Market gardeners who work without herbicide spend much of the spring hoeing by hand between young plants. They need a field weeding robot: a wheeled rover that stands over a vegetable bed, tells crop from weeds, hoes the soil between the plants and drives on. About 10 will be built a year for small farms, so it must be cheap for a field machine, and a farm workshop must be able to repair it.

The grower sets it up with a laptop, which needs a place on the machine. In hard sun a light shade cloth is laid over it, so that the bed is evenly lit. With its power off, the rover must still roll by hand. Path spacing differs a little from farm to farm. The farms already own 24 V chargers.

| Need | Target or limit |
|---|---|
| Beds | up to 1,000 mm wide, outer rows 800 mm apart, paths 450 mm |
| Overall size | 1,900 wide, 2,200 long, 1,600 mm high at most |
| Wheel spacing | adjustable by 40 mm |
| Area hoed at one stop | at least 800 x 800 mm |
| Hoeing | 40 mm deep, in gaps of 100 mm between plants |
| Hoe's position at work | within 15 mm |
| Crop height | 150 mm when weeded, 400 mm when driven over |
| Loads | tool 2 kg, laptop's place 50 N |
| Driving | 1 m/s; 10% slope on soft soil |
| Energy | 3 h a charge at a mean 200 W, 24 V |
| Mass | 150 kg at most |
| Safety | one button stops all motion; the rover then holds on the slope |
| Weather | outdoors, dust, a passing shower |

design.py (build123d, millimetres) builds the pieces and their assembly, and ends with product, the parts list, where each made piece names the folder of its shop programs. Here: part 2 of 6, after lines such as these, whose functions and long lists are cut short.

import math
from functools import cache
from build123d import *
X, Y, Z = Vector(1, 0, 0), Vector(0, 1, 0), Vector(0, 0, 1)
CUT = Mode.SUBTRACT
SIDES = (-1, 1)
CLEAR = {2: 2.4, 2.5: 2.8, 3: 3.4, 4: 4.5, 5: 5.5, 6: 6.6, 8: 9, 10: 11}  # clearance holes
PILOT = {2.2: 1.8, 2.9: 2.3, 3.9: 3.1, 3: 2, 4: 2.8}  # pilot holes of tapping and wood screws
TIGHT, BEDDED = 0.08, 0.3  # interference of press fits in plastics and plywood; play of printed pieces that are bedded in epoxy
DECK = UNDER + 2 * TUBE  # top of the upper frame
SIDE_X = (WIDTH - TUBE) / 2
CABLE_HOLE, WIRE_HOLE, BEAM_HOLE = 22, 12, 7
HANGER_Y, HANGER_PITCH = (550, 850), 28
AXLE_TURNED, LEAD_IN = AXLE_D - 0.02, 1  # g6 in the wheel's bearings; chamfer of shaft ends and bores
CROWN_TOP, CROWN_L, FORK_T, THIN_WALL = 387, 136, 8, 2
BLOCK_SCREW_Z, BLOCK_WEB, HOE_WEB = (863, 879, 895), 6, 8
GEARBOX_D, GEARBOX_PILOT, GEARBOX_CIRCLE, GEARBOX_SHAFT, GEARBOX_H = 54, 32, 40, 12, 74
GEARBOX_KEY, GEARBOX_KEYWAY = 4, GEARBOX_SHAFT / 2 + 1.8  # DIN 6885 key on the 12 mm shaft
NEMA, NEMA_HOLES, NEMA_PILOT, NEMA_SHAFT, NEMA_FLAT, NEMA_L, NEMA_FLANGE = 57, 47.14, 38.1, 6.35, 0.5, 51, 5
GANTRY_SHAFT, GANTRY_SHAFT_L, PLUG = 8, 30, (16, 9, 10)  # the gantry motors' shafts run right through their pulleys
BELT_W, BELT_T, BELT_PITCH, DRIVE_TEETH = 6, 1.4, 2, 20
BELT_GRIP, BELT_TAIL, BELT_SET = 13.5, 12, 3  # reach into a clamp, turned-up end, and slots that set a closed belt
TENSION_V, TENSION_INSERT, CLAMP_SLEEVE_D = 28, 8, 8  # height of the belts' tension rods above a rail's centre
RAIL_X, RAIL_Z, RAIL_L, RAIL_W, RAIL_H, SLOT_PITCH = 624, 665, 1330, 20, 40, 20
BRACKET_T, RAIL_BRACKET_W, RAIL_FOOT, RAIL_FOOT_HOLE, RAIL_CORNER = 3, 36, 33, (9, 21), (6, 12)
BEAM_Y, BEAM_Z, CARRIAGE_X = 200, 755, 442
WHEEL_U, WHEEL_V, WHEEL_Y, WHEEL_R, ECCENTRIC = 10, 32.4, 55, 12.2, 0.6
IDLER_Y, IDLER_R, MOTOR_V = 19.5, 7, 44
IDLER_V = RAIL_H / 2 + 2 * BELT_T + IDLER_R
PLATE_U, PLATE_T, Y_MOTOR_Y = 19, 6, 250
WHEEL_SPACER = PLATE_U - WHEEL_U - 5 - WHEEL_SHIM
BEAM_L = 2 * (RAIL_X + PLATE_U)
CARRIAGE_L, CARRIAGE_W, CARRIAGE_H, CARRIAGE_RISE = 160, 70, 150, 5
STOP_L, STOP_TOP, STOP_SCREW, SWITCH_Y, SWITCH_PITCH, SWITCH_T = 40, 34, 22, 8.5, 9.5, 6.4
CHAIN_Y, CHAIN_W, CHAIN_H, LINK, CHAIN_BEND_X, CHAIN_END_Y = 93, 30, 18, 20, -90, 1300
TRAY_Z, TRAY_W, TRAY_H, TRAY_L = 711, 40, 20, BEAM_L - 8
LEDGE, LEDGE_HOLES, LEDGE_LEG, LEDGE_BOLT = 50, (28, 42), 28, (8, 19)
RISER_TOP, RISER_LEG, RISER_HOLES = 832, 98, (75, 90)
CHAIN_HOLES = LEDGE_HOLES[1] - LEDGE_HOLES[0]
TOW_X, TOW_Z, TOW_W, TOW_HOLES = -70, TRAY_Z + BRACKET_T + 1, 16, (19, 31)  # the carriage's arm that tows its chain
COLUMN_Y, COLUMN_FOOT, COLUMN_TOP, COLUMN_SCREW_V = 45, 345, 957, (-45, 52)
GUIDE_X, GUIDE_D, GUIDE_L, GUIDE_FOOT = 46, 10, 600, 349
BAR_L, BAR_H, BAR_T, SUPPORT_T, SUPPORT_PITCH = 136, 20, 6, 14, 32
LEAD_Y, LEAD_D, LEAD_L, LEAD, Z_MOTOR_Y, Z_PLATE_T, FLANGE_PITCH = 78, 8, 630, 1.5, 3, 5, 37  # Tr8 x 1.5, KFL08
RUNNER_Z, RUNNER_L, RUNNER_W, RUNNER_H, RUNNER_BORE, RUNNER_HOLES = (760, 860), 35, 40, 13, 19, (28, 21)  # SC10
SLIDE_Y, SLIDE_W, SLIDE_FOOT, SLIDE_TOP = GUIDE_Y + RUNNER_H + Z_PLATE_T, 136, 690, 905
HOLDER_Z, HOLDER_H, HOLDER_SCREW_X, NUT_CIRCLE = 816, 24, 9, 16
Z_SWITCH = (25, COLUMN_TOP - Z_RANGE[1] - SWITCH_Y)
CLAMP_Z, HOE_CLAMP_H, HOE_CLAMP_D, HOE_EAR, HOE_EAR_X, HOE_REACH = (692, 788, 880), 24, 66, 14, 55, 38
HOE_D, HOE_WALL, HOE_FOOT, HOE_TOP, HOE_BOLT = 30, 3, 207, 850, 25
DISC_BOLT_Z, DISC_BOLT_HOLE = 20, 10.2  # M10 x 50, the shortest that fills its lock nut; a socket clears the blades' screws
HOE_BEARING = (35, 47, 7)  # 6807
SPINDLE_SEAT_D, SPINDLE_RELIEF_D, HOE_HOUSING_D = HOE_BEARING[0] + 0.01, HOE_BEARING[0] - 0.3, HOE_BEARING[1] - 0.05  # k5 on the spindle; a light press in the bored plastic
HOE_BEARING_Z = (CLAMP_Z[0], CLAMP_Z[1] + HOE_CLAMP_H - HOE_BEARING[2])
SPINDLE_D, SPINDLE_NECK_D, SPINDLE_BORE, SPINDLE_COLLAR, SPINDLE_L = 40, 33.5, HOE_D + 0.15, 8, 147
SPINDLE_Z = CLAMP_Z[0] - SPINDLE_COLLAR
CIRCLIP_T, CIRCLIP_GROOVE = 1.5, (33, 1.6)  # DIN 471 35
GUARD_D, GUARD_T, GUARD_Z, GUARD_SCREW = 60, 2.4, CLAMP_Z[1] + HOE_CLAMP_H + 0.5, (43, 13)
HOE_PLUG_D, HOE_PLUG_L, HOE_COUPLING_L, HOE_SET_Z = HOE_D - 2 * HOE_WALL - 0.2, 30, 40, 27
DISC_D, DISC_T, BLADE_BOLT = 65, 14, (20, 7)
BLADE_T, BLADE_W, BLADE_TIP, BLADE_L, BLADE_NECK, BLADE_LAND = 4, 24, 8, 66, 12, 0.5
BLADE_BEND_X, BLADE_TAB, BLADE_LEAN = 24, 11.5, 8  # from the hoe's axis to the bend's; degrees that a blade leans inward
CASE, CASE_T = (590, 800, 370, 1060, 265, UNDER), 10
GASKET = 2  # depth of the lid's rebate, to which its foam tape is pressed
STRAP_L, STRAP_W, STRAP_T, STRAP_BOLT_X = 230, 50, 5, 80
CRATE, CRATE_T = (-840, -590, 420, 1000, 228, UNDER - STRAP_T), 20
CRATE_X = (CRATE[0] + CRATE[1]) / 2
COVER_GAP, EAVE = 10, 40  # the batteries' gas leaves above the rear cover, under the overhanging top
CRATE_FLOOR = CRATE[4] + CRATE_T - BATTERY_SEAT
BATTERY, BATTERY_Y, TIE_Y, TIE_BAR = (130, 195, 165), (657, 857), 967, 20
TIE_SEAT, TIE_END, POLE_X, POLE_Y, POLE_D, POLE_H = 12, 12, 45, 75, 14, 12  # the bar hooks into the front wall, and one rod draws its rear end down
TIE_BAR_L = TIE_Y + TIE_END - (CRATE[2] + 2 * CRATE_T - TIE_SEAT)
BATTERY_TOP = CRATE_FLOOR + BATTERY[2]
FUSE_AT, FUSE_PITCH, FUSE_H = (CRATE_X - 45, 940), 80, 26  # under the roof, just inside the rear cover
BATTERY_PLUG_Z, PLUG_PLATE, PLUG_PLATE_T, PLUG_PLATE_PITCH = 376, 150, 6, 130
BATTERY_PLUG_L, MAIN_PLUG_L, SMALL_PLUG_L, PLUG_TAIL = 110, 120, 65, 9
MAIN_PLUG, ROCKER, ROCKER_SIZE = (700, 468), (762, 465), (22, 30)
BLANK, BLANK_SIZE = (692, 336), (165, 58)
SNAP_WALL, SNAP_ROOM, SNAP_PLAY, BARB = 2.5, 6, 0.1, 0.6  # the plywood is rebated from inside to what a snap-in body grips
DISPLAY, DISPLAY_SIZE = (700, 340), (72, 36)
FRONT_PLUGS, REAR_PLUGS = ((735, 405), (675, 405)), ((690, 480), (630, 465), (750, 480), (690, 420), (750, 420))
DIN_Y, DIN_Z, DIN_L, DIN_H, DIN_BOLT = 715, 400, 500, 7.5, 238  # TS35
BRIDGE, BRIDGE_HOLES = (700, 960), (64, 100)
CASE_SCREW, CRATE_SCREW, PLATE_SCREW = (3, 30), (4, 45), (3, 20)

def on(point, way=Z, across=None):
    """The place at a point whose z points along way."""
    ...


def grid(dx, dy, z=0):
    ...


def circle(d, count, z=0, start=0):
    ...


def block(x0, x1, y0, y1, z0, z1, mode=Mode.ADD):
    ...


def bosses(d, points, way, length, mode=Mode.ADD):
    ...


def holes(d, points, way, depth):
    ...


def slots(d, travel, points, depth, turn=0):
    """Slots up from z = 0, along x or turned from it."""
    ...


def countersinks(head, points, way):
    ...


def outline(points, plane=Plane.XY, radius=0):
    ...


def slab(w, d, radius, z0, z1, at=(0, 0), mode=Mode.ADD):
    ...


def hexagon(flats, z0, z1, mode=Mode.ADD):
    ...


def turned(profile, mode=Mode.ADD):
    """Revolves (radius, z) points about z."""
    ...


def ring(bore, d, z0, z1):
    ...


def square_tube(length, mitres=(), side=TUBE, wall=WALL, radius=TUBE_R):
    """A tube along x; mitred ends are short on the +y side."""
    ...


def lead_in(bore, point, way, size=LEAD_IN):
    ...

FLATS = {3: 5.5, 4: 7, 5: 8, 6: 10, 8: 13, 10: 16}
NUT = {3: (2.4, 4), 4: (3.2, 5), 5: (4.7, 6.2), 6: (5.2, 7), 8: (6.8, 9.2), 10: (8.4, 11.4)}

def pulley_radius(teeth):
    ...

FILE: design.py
def make_gearbox_flange():
    """Output flange of a planetary gearbox, its face on z = 0."""
    with BuildPart() as p:
        turned([(6.03, -2), (GEARBOX_PILOT / 2, -2), (GEARBOX_PILOT / 2, 0), (GEARBOX_D / 2, 0), (GEARBOX_D / 2, 18), (14, 18), (14, 1), (6.03, 1)])
        holes(4, circle(GEARBOX_CIRCLE, 4, 0, 45), Z, 10)
    return p.part


def make_gearbox_ring():
    with BuildPart() as p:
        ring(44, GEARBOX_D, 18, GEARBOX_H - 8)
    return p.part


def make_gearbox_adapter(square):
    with BuildPart() as p:
        if square:
            slab(NEMA, NEMA, 4, GEARBOX_H - 8, GEARBOX_H)
        else:
            bosses(GEARBOX_D, [(0, 0, GEARBOX_H - 8)], Z, 8)
        holes(NEMA_PILOT, [(0, 0, GEARBOX_H - 8)], Z, 8)
    return p.part


def make_planet_carrier():
    """Keyed output shaft and three planet stages at their pitch circles."""
    with BuildPart() as p:
        bosses(GEARBOX_SHAFT - 0.02, [(0, 0, -30)], Z, 50)
        block(0, GEARBOX_SHAFT / 2 + 1.5, -1.98, 1.98, -28, -8)
        for z in (18.2, 33.2, 48.2):
            bosses(40, [(0, 0, z)], Z, 5)
            bosses(18, circle(25.4, 3, z + 5), Z, 10)
        bosses(NEMA_SHAFT, [(0, 0, 20)], Z, 28.2)
        holes(NEMA_SHAFT + 1, [(0, 0, GEARBOX_H - 25.5)], Z, 20)
    return p.part


def stepper_body(z0, z1):
    """The square body with its corners relieved for the screws."""
    slab(NEMA - 0.6, NEMA - 0.6, 0, z0, z1)
    for x, y, _ in grid(NEMA + 1, NEMA + 1):
        slab(22, 22, 4, z0, z1, (x, y), CUT)


def make_stepper_flange():
    """NEMA 23 front cap, its face on z = 0; the shaft points down."""
    with BuildPart() as p:
        stepper_body(NEMA_FLANGE, 12)
        slab(NEMA, NEMA, 4, 0, NEMA_FLANGE)
        bosses(NEMA_PILOT, [(0, 0, 0)], -Z, 1.6)
        holes(5.2, grid(NEMA_HOLES, NEMA_HOLES), Z, NEMA_FLANGE)
        turned([(0, -2), (4.5, -2), (4.5, 2), (9.5, 2), (9.5, 8), (21, 8), (21, 12), (0, 12)], CUT)
    return p.part


def make_stepper_stator():
    with BuildPart() as p:
        stepper_body(12, NEMA_L - 10)
        holes(30.4, [(0, 0, 0)], Z, NEMA_L)
        holes(8, circle(39, 8, 0, 22.5), Z, NEMA_L)
    return p.part


def make_stepper_cap():
    with BuildPart() as p:
        stepper_body(NEMA_L - 10, NEMA_L)
        turned([(0, NEMA_L - 10), (21, NEMA_L - 10), (21, NEMA_L - 8), (9.5, NEMA_L - 8), (9.5, NEMA_L - 2), (4.5, NEMA_L - 2), (4.5, NEMA_L), (0, NEMA_L)], CUT)
    return p.part


def make_stepper_rotor(shaft, length, tail=0, flat=0):
    r = shaft / 2
    with BuildPart() as p:
        turned([(0, -length), (r, -length), (r, 8.1), (5, 8.1), (5, 12), (15, 12), (15, NEMA_L - 10), (5, NEMA_L - 10), (5, NEMA_L - 8.1), (r, NEMA_L - 8.1), (r, NEMA_L + tail), (0, NEMA_L + tail)])
        if flat:
            block(r - flat, r, -r, r, -length, -5, CUT)
    return p.part


def make_plug(can=0):
    """Keyed socket with its latching plug pushed home, on a flat face at z = 0 or on a round can of that diameter along y."""
    w, d, h = PLUG
    with BuildPart() as p:
        slab(w, d, 0.5, -3 * bool(can), h / 2)
        slab(w - 2, d - 2, 0.5, h / 2, h)
        block(-2, 2, 0, d / 2, h / 2, h - 1)
        if can:
            holes(can, [(0, -d, -can / 2)], Y, 2 * d)
    return p.part


# ---------------------------------------------------------------- gantry

def make_profile(width, depth, length, ridges=(), tops=(0,), flanks=()):
    """Slotted extrusion along z, with V ridges at the given x and M5 threads in its cores."""
    slot = [(-2.6, 0), (-2.6, -1.8), (-5.2, -1.8), (-5.2, -3.6), (-2.9, -6.6), (2.9, -6.6), (5.2, -3.6), (5.2, -1.8), (2.6, -1.8), (2.6, 0)]
    with BuildPart() as p:
        with BuildSketch():
            Rectangle(width, depth)
            for x in ridges:
                Polygon((x - 3, -depth / 2), (x, -depth / 2 - 3), (x + 3, -depth / 2), (x + 3, depth / 2), (x, depth / 2 + 3), (x - 3, depth / 2), align=None)
            places = [Location((x, s * depth / 2), 90 - 90 * s) for x in tops for s in SIDES]
            places += [Location((s * width / 2, k * SLOT_PITCH / 2), -90 * s) for s in flanks for k in SIDES]
            with Locations(*places):
                Polygon(*slot, align=None, mode=CUT)
            with Locations(*[(x, k * SLOT_PITCH / 2) for x in tops for k in SIDES]):
                Circle(2.5, mode=CUT)
            Rectangle(width - 10, 8, mode=CUT)
        extrude(amount=length)
    return p.part


def make_angle_bracket(width, foot, leg, foot_holes, leg_holes, corner=None):
    """Bent strip: the foot lies on z = 0 along +x, the leg stands on x = 0. Holes are (diameter, along, across)."""
    t = BRACKET_T
    with BuildPart() as p:
        with BuildSketch(Plane.XZ) as s:
            Polygon((0, 0), (foot, 0), (foot, t), (t, t), (t, leg), (0, leg), align=None)
            fillet(s.vertices().sort_by_distance((t, t, 0))[0], t)
            fillet(s.vertices().sort_by_distance((0, 0, 0))[0], 2 * t)
        extrude(amount=width / 2, both=True)
        for d, along, across in foot_holes:
            holes(d, [(along, across, 0)], Z, t)
        for d, along, across in leg_holes:
            holes(d, [(0, across, along)], X, t)
        for s in SIDES if corner else ():
            extrude(outline([(s * width / 2, leg), (s * (width / 2 - corner[0]), leg), (s * width / 2, leg - corner[1])], Plane.YZ), t, dir=X, mode=CUT)
    return p.part


RAIL_SET = 7  # wide holes under washers let the rails be set parallel on the welded frame
RAIL_BRACKET = (RAIL_BRACKET_W, RAIL_FOOT, RAIL_Z - DECK + TENSION_V + 8, [(RAIL_SET, RAIL_FOOT_HOLE[1], s * RAIL_FOOT_HOLE[0]) for s in SIDES],
                [(CLEAR[5], RAIL_Z - DECK + s * SLOT_PITCH / 2, 0) for s in SIDES] + [(CLEAR[4], RAIL_Z - DECK + TENSION_V, 0)], RAIL_CORNER)
CHAIN_LEDGE = (CHAIN_W, LEDGE, LEDGE_LEG, [(3, x, 0) for x in LEDGE_HOLES], [(CLEAR[4], LEDGE_BOLT[1], s * LEDGE_BOLT[0]) for s in SIDES])
CHAIN_RISER = (CHAIN_W, LEDGE, RISER_LEG, [(3, x, 0) for x in LEDGE_HOLES], [(CLEAR[4], z, 0) for z in RISER_HOLES])
TOW_ARM = (TOW_W, LEDGE, TOW_HOLES[1] + 7, [(3, x, 0) for x in LEDGE_HOLES], [(CLEAR[4], z, 0) for z in TOW_HOLES])


def make_rail_bracket():
    return make_angle_bracket(*RAIL_BRACKET)


def make_chain_ledge():
    return make_angle_bracket(*CHAIN_LEDGE)


def make_chain_riser():
    return make_angle_bracket(*CHAIN_RISER)


def make_tow_arm():
    return make_angle_bracket(*TOW_ARM)


def station_holes(point, way, depth, motor=True):
    """Holes for four V-wheels, two idlers and a NEMA 23 motor; point(along, v) lies on the wall."""
    holes(5.1, [point(s * WHEEL_Y, WHEEL_V) for s in SIDES], way, depth)
    holes(7.2, [point(s * (WHEEL_Y + ECCENTRIC), -WHEEL_V) for s in SIDES], way, depth)
    if motor:
        holes(NEMA_PILOT + 0.4, [point(0, MOTOR_V)], way, depth)
        holes(5, [point(a, MOTOR_V + v) for a, v, _ in grid(NEMA_HOLES, NEMA_HOLES)] + [point(s * IDLER_Y, IDLER_V) for s in SIDES], way, depth)


def make_end_plate():
    """x runs rearward from the motor, y up from the rail's centre."""
    beam, top, chain = BEAM_Y - Y_MOTOR_Y, BEAM_Z - RAIL_Z, CHAIN_Y - Y_MOTOR_Y
    front = chain - CHAIN_W / 2
    shape = [(front, 14), (-100, 14), (-70, -46), (70, -46), (70, 60), (10, top + TENSION_V + 8), (front, top + TENSION_V + 8)]
    with BuildPart() as p:
        extrude(outline(shape, radius=8), PLATE_T / 2, both=True)
        station_holes(lambda a, v: (a, v, -PLATE_T / 2), Z, PLATE_T)
        holes(CLEAR[5], [(beam + x, top + y, -PLATE_T / 2) for x, y, _ in grid(SLOT_PITCH, SLOT_PITCH)], Z, PLATE_T)
        holes(CLEAR[4], [(chain + s * LEDGE_BOLT[0], TRAY_Z - LEDGE_BOLT[1] - RAIL_Z, -PLATE_T / 2) for s in SIDES], Z, PLATE_T)
        holes(CLEAR[5], [(beam - WHEEL_U, top + TENSION_V, -PLATE_T / 2)], Z, PLATE_T)
        holes(BEAM_HOLE, [(beam, top, -PLATE_T / 2)], Z, PLATE_T)  # the left motor's cable runs through the beam
        holes(4, [(chain, RISER_TOP - z - RAIL_Z, -PLATE_T / 2) for z in RISER_HOLES], Z, PLATE_T)
    return p.part


def make_carriage():
    """Box section round the beam's axis; the motor sits on the -y wall."""
    half = CARRIAGE_W / 2
    with BuildPart() as p:
        with BuildSketch(Plane.YZ):
            with Locations((0, CARRIAGE_RISE)):
                RectangleRounded(CARRIAGE_W, CARRIAGE_H, PLATE_T)
                Rectangle(CARRIAGE_W - 2 * PLATE_T, CARRIAGE_H - 2 * PLATE_T, mode=CUT)
        extrude(amount=CARRIAGE_L / 2, both=True)
        station_holes(lambda a, v: (a, -half, v), Y, PLATE_T)
        station_holes(lambda a, v: (a, half, v), -Y, PLATE_T, motor=False)
        holes(CLEAR[5], [(s * SLOT_PITCH / 2, half, v) for s in SIDES for v in COLUMN_SCREW_V], -Y, PLATE_T)
        holes(4, [(TOW_X, -half, TOW_Z + z - BEAM_Z) for z in TOW_HOLES], Y, PLATE_T)
        holes(11, [(s * IDLER_Y, half, IDLER_V) for s in SIDES], -Y, PLATE_T)  # ways in for screws and driver
        holes(11, [(s * SLOT_PITCH / 2, -half, COLUMN_SCREW_V[0]) for s in SIDES], Y, PLATE_T)
    return p.part


def make_v_wheel():
    half = [(4.03, 4.8), (8, 4.8), (8, 3.75), (WHEEL_R, 3.75), (WHEEL_R, 2.78)]
    with BuildPart() as p:
        turned([*half, (WHEEL_R - 2.78, 0), *[(r, -z) for r, z in half[::-1]]])
    return p.part


def make_idler():
    half = [(4.03, 4.5), (IDLER_R + 1, 4.5), (IDLER_R + 1, 3.5), (IDLER_R, 3.5)]
    with BuildPart() as p:
        turned(half + [(r, -z) for r, z in half[::-1]])
    return p.part


def make_inner_race():
    with BuildPart() as p:
        ring(5.05, 8, -5, 5)
    return p.part


def make_eccentric():
    """Turned with a spanner, it sets the wheel's preload."""
    with BuildPart() as p:
        hexagon(10, 0, WHEEL_SPACER)
        bosses(7.1, [(ECCENTRIC, 0, 0)], -Z, 2.5)
        holes(5.1, [(0, 0, -3)], Z, 10)
    return p.part


def make_belt_run(length):
    with BuildPart() as p:
        block(-BELT_W / 2, BELT_W / 2, 0, length, RAIL_H / 2, RAIL_H / 2 + BELT_T)
        for y in (0, length - BELT_T):
            block(-BELT_W / 2, BELT_W / 2, y, y + BELT_T, RAIL_H / 2, RAIL_H / 2 + BELT_TAIL - 0.5)
    return p.part


def make_belt_bight():
    """The stretch of fixed belt that rises from under the idlers over the motor's pulley; it travels with them."""
    r = pulley_radius(DRIVE_TEETH)
    rise = MOTOR_V - IDLER_V
    lean = math.atan2(IDLER_Y, rise) + math.acos((r + IDLER_R + BELT_T) / math.hypot(IDLER_Y, rise))
    dy, dz = math.sin(lean), -math.cos(lean)
    with BuildPart() as p:
        with BuildSketch(Plane.YZ):
            with BuildLine():
                for a, b in ((r, IDLER_R + BELT_T), (r + BELT_T, IDLER_R)):
                    ThreePointArc((-a * dy, MOTOR_V + a * dz), (0, MOTOR_V + a), (a * dy, MOTOR_V + a * dz))
                    for s in SIDES:
                        touch = (s * (IDLER_Y - b * dy), IDLER_V - b * dz)
                        Line((s * a * dy, MOTOR_V + a * dz), touch)
                        RadiusArc(touch, (s * IDLER_Y, IDLER_V - b), -s * b)
                for s in SIDES:
                    Line((s * IDLER_Y, IDLER_V - IDLER_R), (s * IDLER_Y, IDLER_V - IDLER_R - BELT_T))
            make_face()
            with Locations((0, MOTOR_V)):
                with PolarLocations(r - 0.1, 11, start_angle=0, angular_range=11 * 360 / DRIVE_TEETH):
                    Circle(0.52)
        extrude(amount=BELT_W / 2, both=True)
    return p.part


def make_belt_clamp():
    """The belt's end turns up into a toothed slit that is open to one side. A tongue guides the clamp in the rail's slot while a rod in its back draws the belt
    tight; its screw then bears on a metal sleeve, and its face y = 0 stops the V-wheel."""
    foot = RAIL_H / 2
    section = [(6.5, foot), (6.5, foot + 3.5), (12, foot + 3.5), (14, WHEEL_V - 1), (14, STOP_TOP)]
    section += [(-x, z) for x, z in section[::-1]]
    front, back, half = BELT_GRIP - BELT_T - 0.1, BELT_GRIP + 0.1, BELT_W / 2 + 0.3
    teeth = [(back - bite, foot + z + dz) for z in range(3, BELT_TAIL, BELT_PITCH) for bite, dz in ((0, -0.7), (0.7, 0), (0, 0.7))]
    slit = [(front, foot), (back, foot), *teeth, (back, foot + BELT_TAIL), (front, foot + BELT_TAIL)]
    with BuildPart() as p:
        extrude(outline(section, Plane.XZ), STOP_L, dir=Y)
        block(-half, half, 0, front, foot, foot + BELT_T + 0.3, CUT)
        extrude(outline(slit, Plane.YZ.offset(half)), STOP_L, dir=-X, mode=CUT)
        block(-2.4, 2.4, STOP_SCREW + 5.5, STOP_L, foot - 1.6, foot)
        holes(CLAMP_SLEEVE_D + 0.2, [(0, STOP_SCREW, foot)], Z, STOP_TOP)
        holes(5, [(0, STOP_L, TENSION_V)], -Y, TENSION_INSERT + 3)
        holes(PILOT[2.2], [(s * SWITCH_PITCH / 2, SWITCH_Y, STOP_TOP) for s in SIDES], -Z, 9)
    return p.part


def make_home_switch():
    """Lies flat on z = 0, screws at y = 0, lever toward -y. At the axis' hard stop the lever is pressed in by about 3 and the case is 1.2 clear."""
    lever = make_switch_lever()
    with BuildPart() as p:
        block(-10, 10, -7.3, 2.9, 0, SWITCH_T)
        block(-9.5, 9.5, 2.9, 6, 0.7, SWITCH_T - 0.7)  # keyed three-way plug on its tabs
        holes(CLEAR[2], [(s * SWITCH_PITCH / 2, 0, 0) for s in SIDES], Z, SWITCH_T)
        add(lever, mode=CUT)
    return p.part


def make_switch_lever():
    """A leaf whose hooked root is moulded into the switch's case."""
    with BuildPart() as p:
        leaf = [(-9, -3.8), (-9, -7.9), (12, -11.8), (12, -11.5), (-8.7, -7.65), (-8.7, -4.1), (-7, -4.1), (-7, -3.8)]
        extrude(outline(leaf, Plane.XY.offset(1.2)), 4, dir=Z)
    return p.part


@cache
def make_drag_chain(lower, upper, height):
    r = height / 2

    def band(inset, width, more, mode):
        with BuildSketch(Plane.XZ) as s:
            with Locations((0, r)):
                Circle(r - inset)
                Circle(r - CHAIN_H + inset, mode=CUT)
            split(bisect_by=Plane.YZ, keep=Keep.BOTTOM)
            for length, z in ((lower, inset), (upper, height - CHAIN_H + inset)):
                with Locations((0, z)):
                    Rectangle(length + more, CHAIN_H - 2 * inset, align=Align.MIN)
        extrude(s.sketch, width / 2, both=True, mode=mode)

    turns = [math.radians(90 + 180 * (k + 0.5) / 9) for k in range(9)]
    links = [Pos(x, 0, z) for length, z in ((lower, CHAIN_H / 2), (upper, height - CHAIN_H / 2)) for x in range(LINK // 2, int(length) - 8, LINK)]
    links += [Pos((r - CHAIN_H / 2) * math.cos(t), 0, r + (r - CHAIN_H / 2) * math.sin(t)) * Rot(0, 90 - math.degrees(t), 0) for t in turns]
    with BuildPart() as p:
        band(0, CHAIN_W, 0, Mode.ADD)
        band(2, CHAIN_W - 6, 1, CUT)
        with Locations(*links):
            Box(5, CHAIN_W - 6, CHAIN_H + 2, mode=CUT)
        for s in SIDES:
            holes(11, [link.position + s * Y * CHAIN_W / 2 for link in links], -s * Y, 0.8)
    return p.part


Y_CHAIN_BEND = CHAIN_Y - CHAIN_W / 2 - 8
Y_CHAIN_RISE = TRAY_Z - DECK


def make_y_chain(moving):
    """The run that lies on the frame, or the bend that travels with the gantry."""
    ends = (CHAIN_END_Y - Y_CHAIN_BEND, 0), (CHAIN_Y - Y_CHAIN_BEND, Y_CHAIN_RISE)
    chain = make_drag_chain(ends[0][0] - 12, ends[1][0] - 12, Y_CHAIN_RISE + CHAIN_H)
    with BuildPart() as p:
        add(chain)
        for x, z in ends:
            block(x - 14, x + 10, -CHAIN_W / 2, CHAIN_W / 2, z, z + 3)
            holes(CLEAR[3], [(x, s * CHAIN_HOLES / 2, z) for s in SIDES], Z, 3)
        split(bisect_by=Plane.XY.offset(CHAIN_H + 0.5 * moving), keep=Keep.TOP if moving else Keep.BOTTOM)
    return p.part


def make_x_chain():
    """Fixed on the riser and towed at its lower run, which is longer than half the carriage's stroke."""
    rise = RISER_TOP - TRAY_Z - BRACKET_T
    seats = [BEAM_L / 2 - x - CHAIN_BEND_X for x in LEDGE_HOLES]
    chain = make_drag_chain(CARRIAGE_X + TOW_X + TOW_W / 2 - CHAIN_BEND_X, seats[1] - 12, rise + CHAIN_H)
    with BuildPart() as p:
        add(chain)
        block(seats[1] - 14, seats[0] + 8, -CHAIN_W / 2, CHAIN_W / 2, rise, rise + 3)
        holes(CLEAR[3], [(x, 0, rise) for x in seats], Z, 3)
    return p.part


def make_x_chain_end():
    """Side bracket of the last link, on the tow arm."""
    reach = BEAM_Y - CARRIAGE_W / 2 - CHAIN_Y - CHAIN_W / 2
    with BuildPart() as p:
        block(LEDGE_HOLES[0] - 6, reach, -TOW_W / 2, TOW_W / 2, 0, 3)
        block(reach - 3, reach, -TOW_W / 2, TOW_W / 2, 0, CHAIN_H - 4)
        holes(CLEAR[3], [(x, 0, 0) for x in LEDGE_HOLES], Z, 3)
    return p.part


def make_chain_tray():
    """Angle along x, its corner on the axis."""
    t = BRACKET_T
    with BuildPart() as p:
        extrude(outline([(0, 0), (TRAY_W, 0), (TRAY_W, t), (t, t), (t, TRAY_H), (0, TRAY_H)], Plane.YZ), TRAY_L / 2, both=True)
        holes(CLEAR[3], [(s * (BEAM_L / 2 - x), TRAY_W / 2, 0) for s in SIDES for x in LEDGE_HOLES], Z, t)
    return p.part


# ---------------------------------------------------------------- Z axis and hoe

def make_guide_bar():
    with BuildPart() as p:
        slab(BAR_L + 4, BAR_H, 2, 0, BAR_T)
        holes(CLEAR[5], [(s * SLOT_PITCH / 2, 0, 0) for s in SIDES], Z, BAR_T)
        holes(5, [(s * GUIDE_X + k * SUPPORT_PITCH / 2, 0, 0) for s in SIDES for k in SIDES], Z, BAR_T)
    return p.part


def make_shaft_support():
    """SK10, slit and drawn shut by its own screw; its foot lies on y = 0."""
    with BuildPart() as p:
        extrude(outline([(-21, 0), (21, 0), (21, 6), (9, 6), (9, 32.8), (-9, 32.8), (-9, 6), (-21, 6)]), SUPPORT_T / 2, both=True)
        holes(GUIDE_D, [(0, 20, -SUPPORT_T / 2)], Z, SUPPORT_T)
        block(-0.6, 0.6, 20, 33, -SUPPORT_T, SUPPORT_T, CUT)
        bosses(4, [(-9, 28.5, 0)], X, 18)
        holes(CLEAR[5], [(s * SUPPORT_PITCH / 2, 0, 0) for s in SIDES], Y, 6)
    return p.part


def make_guide_shaft():
    with BuildPart() as p:
        bosses(GUIDE_D, [(0, 0, 0)], Z, GUIDE_L)
        chamfer(p.edges().filter_by(GeomType.CIRCLE), 0.5)
    return p.part


def make_runner():
    """SC10 housing; its face is on the +y side."""
    half, h = RUNNER_W / 2, RUNNER_H
    with BuildPart() as p:
        extrude(outline([(-half, h), (-half, -8), (-11, -8), (-7, -h), (7, -h), (11, -8), (half, -8), (half, h)]), RUNNER_L / 2, both=True)
        holes(RUNNER_BORE, [(0, 0, -RUNNER_L / 2)], Z, RUNNER_L)
        holes(5, [(x, h, z) for x, z, _ in grid(*RUNNER_HOLES)], -Y, 12)
    return p.part


def runner_screws(x):
    return [(x + a, z + b) for z in RUNNER_Z for a, b, _ in grid(*RUNNER_HOLES)]


def make_runner_pad():
    """Lifts the slide clear of the shaft supports; y is up."""
    middle = sum(RUNNER_Z) / 2
    with BuildPart() as p:
        slab(RUNNER_W + 2, RUNNER_Z[1] - RUNNER_Z[0] + RUNNER_L, 2, 0, Z_PLATE_T)
        holes(CLEAR[5], [(x, z - middle, 0) for x, z in runner_screws(0)], Z, Z_PLATE_T)
        holes(CLEAR[6], [(s * (HOE_EAR_X - GUIDE_X), CLAMP_Z[1] + HOE_CLAMP_H / 2 - middle, 0) for s in SIDES], Z, Z_PLATE_T)  # room for a clamp screw's tip
    return p.part


def make_slide_plate():
    """y is up from its lower edge."""
    def at(points):
        return [(x, z - SLIDE_FOOT, 0) for x, z in points]

    height = SLIDE_TOP - SLIDE_FOOT
    with BuildPart() as p:
        slab(SLIDE_W, height, 3, 0, Z_PLATE_T, (0, height / 2))
        holes(CLEAR[5], at(runner_screws(-GUIDE_X) + runner_screws(GUIDE_X)), Z, Z_PLATE_T)
        holes(CLEAR[4], at([(s * HOLDER_SCREW_X, HOLDER_Z + HOLDER_H / 2) for s in SIDES]), Z, Z_PLATE_T)
        holes(5, at([(s * HOE_EAR_X, z + HOE_CLAMP_H / 2) for s in SIDES for z in CLAMP_Z]), Z, Z_PLATE_T)
        holes(4, at([(s * GUARD_SCREW[0], GUARD_Z + GUARD_SCREW[1]) for s in SIDES]), Z, Z_PLATE_T)
        holes(2, at([(Z_SWITCH[0] + s * SWITCH_PITCH / 2, Z_SWITCH[1]) for s in SIDES]), Z, Z_PLATE_T)
    return p.part


def make_column_plate(motor):
    """Closes an end of the column and carries a flange bearing; the upper one also the motor, in slots that set the belt, and its rear edge trips the slide's switch."""
    front, back = (Z_MOTOR_Y - 33, SLIDE_Y - 1.5) if motor else (COLUMN_Y - 12, LEAD_Y + 15)
    with BuildPart() as p:
        slab(62, back - front, 4, 0, Z_PLATE_T, (0, (front + back) / 2))
        holes(CLEAR[5], [(s * SLOT_PITCH / 2, COLUMN_Y, 0) for s in SIDES], Z, Z_PLATE_T)
        holes(4, [(s * FLANGE_PITCH / 2, LEAD_Y, 0) for s in SIDES], Z, Z_PLATE_T)
        if motor:
            holes(12, [(0, LEAD_Y, 0)], Z, Z_PLATE_T)
            slots(NEMA_PILOT + 0.4, BELT_SET, [(0, Z_MOTOR_Y)], Z_PLATE_T, 90)
            slots(CLEAR[5], BELT_SET, [(x, Z_MOTOR_Y + y) for x, y, _ in grid(NEMA_HOLES, NEMA_HOLES)], Z_PLATE_T, 90)
    return p.part


def make_column_head():
    return make_column_plate(True)


def make_column_foot():
    return make_column_plate(False)


def make_flange_bearing():
    """KFL08 housing."""
    with BuildPart() as p:
        extrude(outline([(-34, 0), (0, -15), (34, 0), (0, 15)], radius=6), 4, dir=Z)
        bosses(27, [(0, 0, 0)], Z, 11)
        holes(12.06, [(0, 0, 0)], Z, 11)
        holes(4.8, [(s * FLANGE_PITCH / 2, 0, 0) for s in SIDES], Z, 4)
    return p.part


def make_flange_insert():
    with BuildPart() as p:
        ring(LEAD_D + 0.02, 12, 1, 16)
        holes(3, [(0, 0, 13.6)], Y, 7)
    return p.part


def make_lead_screw():
    with BuildPart() as p:
        bosses(LEAD_D, [(0, 0, 0)], Z, LEAD_L)
        chamfer(p.edges().filter_by(GeomType.CIRCLE), 0.7)
    return p.part


def make_lead_nut():
    """Flanged nut; its sprung second half is drawn in one with it."""
    with BuildPart() as p:
        turned([(4.03, -10), (5.1, -10), (5.1, 0), (11, 0), (11, 3.5), (5.1, 3.5), (5.1, 20), (4.03, 20)])
        holes(CLEAR[3], circle(NUT_CIRCLE, 4), Z, 3.5)
    return p.part


def make_nut_holder():
    """Round the lead screw's axis, against the slide."""
    reach = SLIDE_Y - LEAD_Y
    with BuildPart() as p:
        block(-15, 15, -12, reach, 0, HOLDER_H)
        holes(LEAD_D + 1, [(0, 0, 0)], Z, HOLDER_H)
        holes(10.5, [(0, 0, HOLDER_H)], -Z, 11)
        holes(3.2, circle(NUT_CIRCLE, 2), Z, HOLDER_H)
        holes(PILOT[3.9], [(s * HOLDER_SCREW_X, reach, HOLDER_H / 2) for s in SIDES], -Y, 13)
    return p.part


def hoe_clamp():
    """A ring round the hoe's axis that flows into two ears on the slide."""
    with BuildSketch() as s:
        Circle(HOE_CLAMP_D / 2)
        with Locations((0, -HOE_REACH)):
            Rectangle(SLIDE_W, HOE_EAR, align=(Align.CENTER, Align.MIN))
            Rectangle(HOE_CLAMP_D, HOE_REACH, align=(Align.CENTER, Align.MIN))
        fillet([v for v in s.vertices() if abs(v.Y + HOE_REACH - HOE_EAR) < 0.01 and abs(v.X) < HOE_EAR_X], 8)
    extrude(s.sketch, HOE_CLAMP_H)
    holes(CLEAR[5], [(k * HOE_EAR_X, -HOE_REACH, HOE_CLAMP_H / 2) for k in SIDES], Y, HOE_EAR)


def make_bearing_clamp():
    """Its seat is bored after printing. The lower clamp's opens downward and the upper one's upward, so the two hold the spindle both ways."""
    with BuildPart() as p:
        hoe_clamp()
        holes(HOE_BEARING[0] + 2, [(0, 0, 0)], Z, HOE_CLAMP_H)
        holes(HOE_BEARING[1] - 4, [(0, 0, HOE_CLAMP_H)], -Z, HOE_BEARING[2] + 2)
        holes(HOE_HOUSING_D, [(0, 0, HOE_CLAMP_H)], -Z, HOE_BEARING[2])
        lead_in(HOE_HOUSING_D, (0, 0, HOE_CLAMP_H), -Z, LEAD_IN / 2)
    return p.part


def make_v_ring():
    """Drawn free: it is stretched over the spindle, and its lip is bent back by the clamp's face at z = 0."""
    r = SPINDLE_RELIEF_D / 2 - 0.7
    with BuildPart() as p:
        turned([(r, 2), (r + 3.6, -0.7), (r + 4.6, -0.7), (r + 2.4, 2.5), (r + 4.6, 2.5), (r + 4.6, 6), (r, 6)])
    return p.part


def make_circlip():
    r = CIRCLIP_GROOVE[0] / 2 - 0.02
    with BuildPart() as p:
        bosses(2 * r + 5.4, [(0, 0.8, 0)], Z, CIRCLIP_T)
        slab(11, 7, 2, 0, CIRCLIP_T, (0, -r - 1.4))
        holes(2 * r, [(0, 0, 0)], Z, CIRCLIP_T)
        holes(2, [(s * 3.2, -r - 2.4, 0) for s in SIDES], Z, CIRCLIP_T)
        block(-1, 1, -2 * r, 0, 0, CIRCLIP_T, CUT)
    return p.part


def make_motor_clamp():
    with BuildPart() as p:
        hoe_clamp()
        holes(GEARBOX_PILOT + 0.3, [(0, 0, 0)], Z, HOE_CLAMP_H)
        holes(50, [(0, 0, 0)], Z, HOE_CLAMP_H - HOE_WEB)
        holes(CLEAR[4], circle(GEARBOX_CIRCLE, 4, 0, 45), Z, HOE_CLAMP_H)
    return p.part


def make_coupling_guard():
    """Closes the gap between the two upper clamps; its ears lie on the slide."""
    height, (x, z) = CLAMP_Z[2] - GUARD_Z - 0.5, GUARD_SCREW
    with BuildPart() as p:
        with BuildSketch():
            for d, mode in ((GUARD_D, Mode.ADD), (GUARD_D - 2 * GUARD_T, CUT)):
                Circle(d / 2, mode=mode)
                Rectangle(d, HOE_REACH, align=(Align.CENTER, Align.MAX), mode=mode)
        extrude(amount=height)
        block(-x, x, -HOE_REACH, 6 - HOE_REACH, 2 * z, height, CUT)  # clears the runners' screws
        for s in SIDES:
            block(s * GUARD_D / 2, s * (x + 7), -HOE_REACH, 4 - HOE_REACH, 0, 2 * z)
        holes(CLEAR[4], [(s * x, -HOE_REACH, z) for s in SIDES], Y, 4)
    return p.part


def make_hoe_stator():
    with BuildPart() as p:
        turned([(3.2, 0), (30, 0), (30, 58), (21.5, 58), (21.5, 4), (3.2, 4)])
    return p.part


def make_hoe_motor_cap():
    with BuildPart() as p:
        turned([(3.2, 58), (30, 58), (30, 61), (29, 62), (3.2, 62)])
    return p.part


def make_hoe_armature():
    r = NEMA_SHAFT / 2
    with BuildPart() as p:
        turned([(0, -25), (r, -25), (r, 4.1), (8, 4.1), (8, 8), (21, 8), (21, 46), (9, 46), (9, 57.9), (r, 57.9), (r, 66), (0, 66)])
    return p.part


SPINDLE_SEATS = [(z - SPINDLE_Z, z - SPINDLE_Z + HOE_BEARING[2]) for z in HOE_BEARING_Z]
SPINDLE_PROFILE = [(d / 2, z) for d, z in (
    (SPINDLE_D, SPINDLE_COLLAR), (SPINDLE_SEAT_D, SPINDLE_COLLAR), (SPINDLE_SEAT_D, SPINDLE_SEATS[0][1] + 1), (SPINDLE_RELIEF_D, SPINDLE_SEATS[0][1] + 2), (SPINDLE_RELIEF_D, SPINDLE_SEATS[1][0] - 2),
    (SPINDLE_SEAT_D, SPINDLE_SEATS[1][0] - 1), (SPINDLE_SEAT_D, SPINDLE_SEATS[1][1] + 5), (SPINDLE_NECK_D, SPINDLE_SEATS[1][1] + 8), (SPINDLE_NECK_D, SPINDLE_L - 0.5), (SPINDLE_NECK_D - 1, SPINDLE_L))]

SPINDLE_SETS = [on((0, 0, SPINDLE_COLLAR / 2), way) for way in (X, -Y)]


def make_hoe_spindle():
    """Sleeve with a shoulder, two bearing seats and a circlip's groove. The plain tube slides through it, and comes out again when bolt and set screws are undone."""
    r, top = SPINDLE_BORE / 2, SPINDLE_SEATS[1][1]
    with BuildPart() as p:
        turned([(r, 0), (SPINDLE_D / 2, 0), *SPINDLE_PROFILE, (r, SPINDLE_L)])
        turned([(d / 2, top + z) for d, z in ((CIRCLIP_GROOVE[0], 0), (SPINDLE_D, 0), (SPINDLE_D, CIRCLIP_GROOVE[1]), CIRCLIP_GROOVE)], CUT)
        holes(4.1, [(0, -SPINDLE_D / 2, HOE_TOP - HOE_BOLT - SPINDLE_Z)], Y, SPINDLE_D)
        for screw in SPINDLE_SETS:
            holes(4, [screw.position], screw.z_axis.direction, SPINDLE_D)
    return p.part


def make_hoe_tube():
    length = HOE_TOP - HOE_FOOT
    with BuildPart() as p:
        ring(HOE_D - 2 * HOE_WALL, HOE_D, 0, length)
        chamfer(p.edges().filter_by(GeomType.CIRCLE).group_by(SortBy.RADIUS)[-1], LEAD_IN)
        holes(DISC_BOLT_HOLE, [(0, -HOE_D / 2, DISC_BOLT_Z)], Y, HOE_D)
        holes(4.1, [(0, -HOE_D / 2, length - HOE_BOLT)], Y, HOE_D)
    return p.part


COUPLING_PROFILE = [(HOE_PLUG_D / 2 - 1, -HOE_PLUG_L), (HOE_PLUG_D / 2, 1 - HOE_PLUG_L), (HOE_PLUG_D / 2, 0), (HOE_D / 2 - 0.5, 0), (HOE_D / 2, 0.5),
                    (HOE_D / 2, HOE_COUPLING_L - 0.5), (HOE_D / 2 - 0.5, HOE_COUPLING_L)]


def make_hoe_coupling():
    """Keyed to the gearmotor's shaft and bolted into the tube, whose end lies on z = 0."""
    r = GEARBOX_SHAFT / 2
    with BuildPart() as p:
        turned([(r, -HOE_PLUG_L), *COUPLING_PROFILE, (r + 0.5, HOE_COUPLING_L), (r, HOE_COUPLING_L - 0.5)])
        block(0, GEARBOX_KEYWAY, -GEARBOX_KEY / 2, GEARBOX_KEY / 2, -HOE_PLUG_L, HOE_COUPLING_L, CUT)
        holes(4.1, [(0, -HOE_D / 2, -HOE_BOLT)], Y, HOE_D)
        holes(4, [(0, 0, HOE_SET_Z)], -X, HOE_D)
    return p.part


# A blade's x runs up its outer face to the bend, and its z inward.
BLADE_SEAT = Pos(BLADE_BEND_X, 0, -BLADE_T) * Rot(0, BLADE_LEAN - 90, 0) * Pos(0, 0, -2 * BLADE_T)
BLADE_EDGE = [(-BLADE_L, BLADE_TIP / 2), (-BLADE_NECK, BLADE_W / 2)]
BLADE_BOLTS = [(BLADE_BOLT[0], s * BLADE_BOLT[1], BLADE_T) for s in SIDES]


def make_hoe_head():
    """Plugs into the tube's foot at z = 0. The blades hook over its top and lie in slots in its rim; their nuts sit in its underside."""
    r, plug, lean = DISC_D / 2, HOE_PLUG_D / 2, math.radians(BLADE_LEAN)
    wall = BLADE_BEND_X + BLADE_T / math.cos(lean) + BLADE_T * math.tan(lean)
    with BuildPart() as p:
        turned([(0, -DISC_T), (r - 1, -DISC_T), (r, 1 - DISC_T), (r, -1), (r - 1, 0), (plug, 0), (plug, HOE_PLUG_L - 1), (plug - 1, HOE_PLUG_L), (0, HOE_PLUG_L)])
        slot = [(BLADE_BEND_X - 0.5, 0), (wall - BLADE_T * math.tan(lean), -BLADE_T - 0.5), (wall - DISC_T * math.tan(lean) - 0.1, -DISC_T), (r, -DISC_T), (r, 0)]
        for k in range(4):
            extrude(outline(slot, Plane.XZ.rotated((0, 0, 90 * k))), BLADE_W / 2 + 0.15, both=True, mode=CUT)
        bolts = [Rot(0, 0, 90 * k) * Pos(x, y, 0) for k in range(4) for x, y, _ in BLADE_BOLTS]
        holes(CLEAR[4], [bolt.position for bolt in bolts], -Z, DISC_T)
        with BuildSketch(Plane.XY.offset(-DISC_T)):
            with Locations(*bolts):
                RegularPolygon(FLATS[4] / 2 + 0.15, 6, major_radius=False)
        extrude(amount=NUT[4][1], mode=CUT)
        holes(DISC_BOLT_HOLE, [(0, -HOE_D / 2, DISC_BOLT_Z)], Y, HOE_D)
    return p.part


def make_hoe_blade():
    """A tapered strip that meets the soil edge on; its leading edge is bevelled, and its bent tab is screwed on the head."""
    t, (tip, heel) = BLADE_T, [Vector(point) for point in BLADE_EDGE]
    edge = Plane(origin=tip, x_dir=(heel - tip).cross(Z), z_dir=tip - heel)
    with BuildPart() as p:
        with BuildSketch(Plane.XZ):
            with BuildLine():
                leg = Line((-BLADE_L, 0), (0, 0))
                bend = JernArc(leg @ 1, leg % 1, 2 * t, 90 + BLADE_LEAN)
                tab = PolarLine(bend @ 1, BLADE_TAB, 90 + BLADE_LEAN)
                end = PolarLine(tab @ 1, t, 180 + BLADE_LEAN)
                back = PolarLine(end @ 1, BLADE_TAB, 270 + BLADE_LEAN)
                RadiusArc(back @ 1, (0, t), t)
                Polyline((0, t), (-BLADE_L, t), (-BLADE_L, 0))
            make_face()
        extrude(amount=BLADE_W / 2, both=True)
        for s in SIDES:
            extrude(outline([(x, s * y) for x, y in (*BLADE_EDGE, (-BLADE_L, BLADE_W / 2))]), t, dir=Z, mode=CUT)
        bevel = outline([(-1, BLADE_LAND - 1), (t + 1 - BLADE_LAND, t + 1), (-1, t + 1)], edge.offset(2))
        extrude(bevel, (heel - tip).length + 2, dir=heel - tip, mode=CUT)
        with Locations(BLADE_SEAT.inverse()):
            holes(HOE_D + 1, [(0, 0, t)], -Z, t)
            holes(CLEAR[4], BLADE_BOLTS, -Z, t)
    return p.part


# ---------------------------------------------------------------- boxes and shelf

def spread(a, b, count, margin):
    return [a + margin + (b - a - 2 * margin) * k / (count - 1) for k in range(count)]


def case_screws():
    """Heads of the electronics box's wood screws, by the way that they face."""
    x0, x1, y0, y1, z0, z1 = CASE
    t = CASE_T
    end = [(x, z) for x in spread(x0, x1 - t, 2, 40) for z in (z0 + t / 2, z1 - t / 2)] + [(x0 + t / 2, z) for z in spread(z0, z1, 2, 60)]
    return {"end": [on((x, y, z), way) for y, way in ((y0, -Y), (y1, Y)) for x, z in end],
            "back": [on((x0 + t / 2, y, z), way) for z, way in ((z0, -Z), (z1, Z)) for y in spread(y0, y1, 3, 80)],
            "lid": [on((x1, y, z), X) for y in spread(y0, y1, 3, 65) for z in (z0 + t / 2, z1 - t / 2)]}


def crate_screws():
    x0, x1, y0, y1, z0, z1 = CRATE
    t = CRATE_T
    spots = [(y, z) for y in spread(y0, y1, 3, 70) for z in (z0 + t / 2, z1 - t / 2)] + [(y0 + 1.5 * t, z) for z in spread(z0, z1, 2, 70)]
    return [on((x, y, z), way) for x, way in ((x0, -X), (x1, X)) for y, z in spots]


ALL_CASE_SCREWS = sum(case_screws().values(), [])
COVER_SCREWS = [on((x, CRATE[3] + CASE_T, (CRATE[4] + CRATE[5]) / 2 + s * 90), Y) for x in (CRATE[1] - CRATE_T / 2, CRATE[0] + CRATE_T / 2) for s in SIDES]
PLATE_Y = CRATE[2] + CRATE_T - PLUG_PLATE_T
PLATE_SCREWS = [on((CRATE_X + x, PLATE_Y, BATTERY_PLUG_Z + z), -Y) for x, z, _ in grid(PLUG_PLATE_PITCH, PLUG_PLATE_PITCH)]


def panel(box, screws, size):
    """A board, drawn where it stands in the product: countersunk under the heads of its wood screws, piloted under their tips."""
    block(*box)
    d, length = size
    low, high = Vector(box[::2]), Vector(box[1::2])

    def inside(point):
        return all(a < v < b for a, v, b in zip(low, point, high))

    for screw in screws:
        head, way = screw.position, -screw.z_axis.direction
        if inside(head + way):
            holes(d + 0.5, [head], way, length)
            countersinks(2 * d + 0.4, [head], way)
        elif inside(head + way * length):
            holes(PILOT[d], [head], way, length + 2)


def snap_opening(face, size):
    """An opening for a square snap-in body: its corners are relieved for the cutter, and the wall is thinned from behind."""
    w, h = size
    with BuildSketch(face) as opening:
        Rectangle(w, h)
        with Locations(*grid(w - 4.6, h - 4.6)):
            Circle(3.5)
    extrude(opening.sketch, -CASE_T, mode=CUT)
    with BuildSketch(face.offset(-SNAP_WALL)) as rebate:
        RectangleRounded(w + 2 * SNAP_ROOM, h + 2 * SNAP_ROOM, 3.5)
    extrude(rebate.sketch, -CASE_T, mode=CUT)


def make_case_top():
    x0, x1, y0, y1, z0, z1 = CASE
    with BuildPart() as p:
        panel((x0, x1 - CASE_T, y0 + CASE_T, y1 - CASE_T, z1 - CASE_T, z1), ALL_CASE_SCREWS, CASE_SCREW)
        holes(CLEAR[5], [(SIDE_X, y + k * HANGER_PITCH / 2, z1) for y in HANGER_Y for k in SIDES], -Z, CASE_T)
    return p.part


def make_case_floor():
    x0, x1, y0, y1, z0, z1 = CASE
    with BuildPart() as p:
        panel((x0, x1 - CASE_T, y0 + CASE_T, y1 - CASE_T, z0, z0 + CASE_T), ALL_CASE_SCREWS, CASE_SCREW)
        holes(PILOT[2.9], [(BRIDGE[0] + x, BRIDGE[1] + y, z0 + CASE_T) for x, y, _ in grid(*BRIDGE_HOLES)], -Z, 7)
    return p.part


def make_case_back():
    x0, x1, y0, y1, z0, z1 = CASE
    with BuildPart() as p:
        panel((x0, x0 + CASE_T, y0 + CASE_T, y1 - CASE_T, z0 + CASE_T, z1 - CASE_T), ALL_CASE_SCREWS, CASE_SCREW)
        holes(CLEAR[4], [(x0, DIN_Y + s * DIN_BOLT, DIN_Z) for s in SIDES], X, CASE_T)
    return p.part


def make_case_front():
    x0, x1, y0, y1, z0, z1 = CASE
    with BuildPart() as p:
        panel((x0, x1 - CASE_T, y0, y0 + CASE_T, z0, z1), ALL_CASE_SCREWS, CASE_SCREW)
        holes(40.5, [(MAIN_PLUG[0], y0, MAIN_PLUG[1])], Y, CASE_T)
        holes(20.5, [(x, y0, z) for x, z in FRONT_PLUGS], Y, CASE_T)
        snap_opening(Plane(origin=(ROCKER[0], y0, ROCKER[1]), x_dir=X, z_dir=-Y), ROCKER_SIZE)
        with BuildSketch(Plane.XZ.offset(-y0)):
            with Locations(BLANK):
                RectangleRounded(*BLANK_SIZE, 3.5)
        extrude(amount=-CASE_T, mode=CUT)
    return p.part


def make_case_blank():
    """Glued flush into the spare opening of the box's front."""
    with BuildPart() as p:
        slab(BLANK_SIZE[0] - BEDDED, BLANK_SIZE[1] - BEDDED, 3.5, -CASE_T, 0)
    return p.part


def make_case_rear():
    x0, x1, y0, y1, z0, z1 = CASE
    with BuildPart() as p:
        panel((x0, x1 - CASE_T, y1 - CASE_T, y1, z0, z1), ALL_CASE_SCREWS, CASE_SCREW)
        holes(20.5, [(x, y1, z) for x, z in REAR_PLUGS], -Y, CASE_T)
        snap_opening(Plane(origin=(DISPLAY[0], y1, DISPLAY[1]), x_dir=X, z_dir=Y), DISPLAY_SIZE)
    return p.part


def make_case_lid():
    x0, x1, y0, y1, z0, z1 = CASE
    with BuildPart() as p:
        panel((x1 - CASE_T, x1, y0, y1, z0, z1), ALL_CASE_SCREWS, CASE_SCREW)
        face, t = x1 - CASE_T, CASE_T + 0.5
        block(face, face + GASKET, y0, y1, z0, z1, CUT)
        block(face, face + GASKET, y0 + t, y1 - t, z0 + t, z1 - t)
    return p.part


def make_lid_gasket():
    """Foam tape in the lid's rebate, drawn pressed; the lid's screws pierce it."""
    x0, x1, y0, y1, z0, z1 = CASE
    face, t = x1 - CASE_T, CASE_T
    with BuildPart() as p:
        block(face, face + GASKET, y0, y1, z0, z1)
        block(face, face + GASKET, y0 + t, y1 - t, z0 + t, z1 - t, CUT)
        holes(CLEAR[3], [screw.position for screw in case_screws()["lid"]], -X, CASE_T)
    return p.part


def make_crate_side():
    x0, x1, y0, y1, z0, z1 = CRATE
    with BuildPart() as p:
        panel((x1 - CRATE_T, x1, y0, y1, z0, z1), crate_screws(), CRATE_SCREW)
        holes(PILOT[CASE_SCREW[0]], [screw.position for screw in COVER_SCREWS[:2]], -Y, CASE_SCREW[1] + 2)
    return p.part


def make_crate_cover():
    """Closes the box's rear but for a slit under the eave."""
    x0, x1, y0, y1, z0, z1 = CRATE
    with BuildPart() as p:
        panel((x0, x1, y1, y1 + CASE_T, z0, z1 - CRATE_T - COVER_GAP), COVER_SCREWS, CASE_SCREW)
    return p.part


def make_crate_top():
    x0, x1, y0, y1, z0, z1 = CRATE
    with BuildPart() as p:
        panel((x0 + CRATE_T, x1 - CRATE_T, y0, y1 + EAVE, z1 - CRATE_T, z1), crate_screws(), CRATE_SCREW)
        holes(CLEAR[6], [(CRATE_X + s * STRAP_BOLT_X, y, z1) for s in SIDES for y in HANGER_Y], -Z, CRATE_T)
        holes(PILOT[3.9], [(FUSE_AT[0], FUSE_AT[1] + s * FUSE_PITCH / 2, z1 - CRATE_T) for s in SIDES], Z, 14)
    return p.part


def make_crate_floor():
    x0, x1, y0, y1, z0, z1 = CRATE
    with BuildPart() as p:
        panel((x0 + CRATE_T, x1 - CRATE_T, y0, y1, z0, z0 + CRATE_T), crate_screws(), CRATE_SCREW)
        holes(CLEAR[6], [(CRATE_X, TIE_Y, z0)], Z, CRATE_T)
        for y in BATTERY_Y:
            slab(BATTERY[0] - 2, BATTERY[1] - 2, 6, CRATE_FLOOR, z0 + CRATE_T, (CRATE_X, y), CUT)
    return p.part


def make_crate_front():
    x0, x1, y0, y1, z0, z1 = CRATE
    t = CRATE_T
    with BuildPart() as p:
        panel((x0 + t, x1 - t, y0 + t, y0 + 2 * t, z0 + t, z1 - t), crate_screws(), CRATE_SCREW)
        holes(PILOT[PLATE_SCREW[0]], [screw.position for screw in PLATE_SCREWS], Y, PLATE_SCREW[1] + 2)
        holes(40.5, [(CRATE_X, y0 + t, BATTERY_PLUG_Z)], Y, t)
        with BuildSketch(Plane.XZ.offset(-y0 - 2 * t)):
            with Locations((CRATE_X, BATTERY_TOP + TIE_BAR)):
                RectangleRounded(TIE_BAR + 6, TIE_BAR + 4, 3.5, align=(Align.CENTER, Align.MAX))
        extrude(amount=TIE_SEAT, mode=CUT)
    return p.part


def make_connector_plate():
    half = PLUG_PLATE / 2
    with BuildPart() as p:
        panel((CRATE_X - half, CRATE_X + half, PLATE_Y, PLATE_Y + PLUG_PLATE_T, BATTERY_PLUG_Z - half, BATTERY_PLUG_Z + half), PLATE_SCREWS, PLATE_SCREW)
        holes(40.5, [(CRATE_X, PLATE_Y, BATTERY_PLUG_Z)], Y, PLUG_PLATE_T)
    return p.part


def make_crate_strap():
    hangers = [(-SIDE_X - CRATE_X, s * HANGER_PITCH / 2, 0) for s in SIDES]
    with BuildPart() as p:
        slab(STRAP_L, STRAP_W, 3, 0, STRAP_T)
        holes(CLEAR[6], [(s * STRAP_BOLT_X, 0, 0) for s in SIDES], Z, STRAP_T)
        holes(CLEAR[5], hangers, Z, STRAP_T)
        countersinks(11.2, hangers, Z)
        holes(5, grid(2 * STRAP_BOLT_X - 40, 30) + grid(2 * STRAP_BOLT_X + 40, 30), Z, STRAP_T)
    return p.part


def make_tie_bar():
    """Holds both batteries down."""
    with BuildPart() as p:
        square_tube(TIE_BAR_L, side=TIE_BAR, wall=THIN_WALL, radius=THIN_WALL)
        holes(CLEAR[6], [(TIE_BAR_L / 2 - TIE_END, 0, -TIE_BAR / 2)], Z, TIE_BAR)
    return p.part


def make_battery():
    w, d, h = BATTERY
    with BuildPart() as p:
        slab(w - 3, d - 3, 6, 0, h - 18)
        slab(w, d, 6, h - 18, h)
        bosses(POLE_D, [(POLE_X, s * POLE_Y, h) for s in SIDES], Z, POLE_H)
    return p.part


def make_pole_boot():
    """Rubber cap over a pole and its lug; the lead leaves through its neck."""
    r = POLE_D / 2 - 0.25
    with BuildPart() as p:
        turned([(r, 0), (r + 4, 0), (r + 4, POLE_H + 2), (5, POLE_H + 5), (4.5, POLE_H + 9), (3.1, POLE_H + 9), (3.1, POLE_H + 0.5), (r, POLE_H + 0.5)])
    return p.part


def make_main_fuse():
    with BuildPart() as p:
        slab(92, 26, 5, 0, 4)
        slab(62, 24, 3, 4, FUSE_H)
        holes(4.2, [(s * FUSE_PITCH / 2, 0, 0) for s in SIDES], Z, 4)
    return p.part


def make_connector(thread, flange, length, wall):
    """Round panel socket with its plug screwed home; the panel's face lies on z = 0."""
    r, bore = thread / 2, thread / 4 - 0.5
    body = r + 5
    with BuildPart() as p:
        turned([(bore, -wall - PLUG_TAIL), (r, -wall - PLUG_TAIL), (r, 0), (flange / 2, 0), (flange / 2, 4), (body - 2, 6), (body - 2, 0.14 * length), (body + 1.5, 0.14 * length),
                (body + 1.5, 0.36 * length), (body - 1, 0.38 * length), (body - 2, 0.75 * length), (0.65 * body, 0.8 * length), (0.6 * body, length), (bore, length)])
    return p.part


def make_lock_nut(thread):
    with BuildPart() as p:
        hexagon(thread + 6, 0, 5)
        holes(thread, [(0, 0, 0)], Z, 5)
    return p.part


def snap_body(size):
    """The square body of a panel unit, with a sprung barb at each end that catches behind the wall."""
    w, h = (v / 2 - SNAP_PLAY for v in size)
    block(-w, w, -h, h, -24, 0)
    for s in SIDES:
        block(-5, 5, s * (h - 2.2), s * h, -18, 0, CUT)
        arm = [(h, -18), (h, -9), (h + SNAP_PLAY + BARB, -SNAP_WALL - 0.6), (h + SNAP_PLAY + BARB, -SNAP_WALL), (h - 0.9, -SNAP_WALL), (h - 0.9, -18)]
        extrude(outline([(s * y, z) for y, z in arm], Plane.YZ), 4, both=True)


def make_rocker_switch():
    w, h = ROCKER_SIZE
    with BuildPart() as p:
        snap_body(ROCKER_SIZE)
        slab(w + 5, h + 6, 2, 0, 3)
        extrude(outline([(-11, 3), (11, 3), (11, 9), (0, 6), (-11, 5)], Plane.YZ), 8, both=True)
    return p.part


def make_status_display():
    w, h = DISPLAY_SIZE
    with BuildPart() as p:
        snap_body(DISPLAY_SIZE)
        slab(w + 8, h + 8, 3, 0, 3)
        slab(w - 6, h - 14, 1, 2.5, 3, mode=CUT)
    return p.part
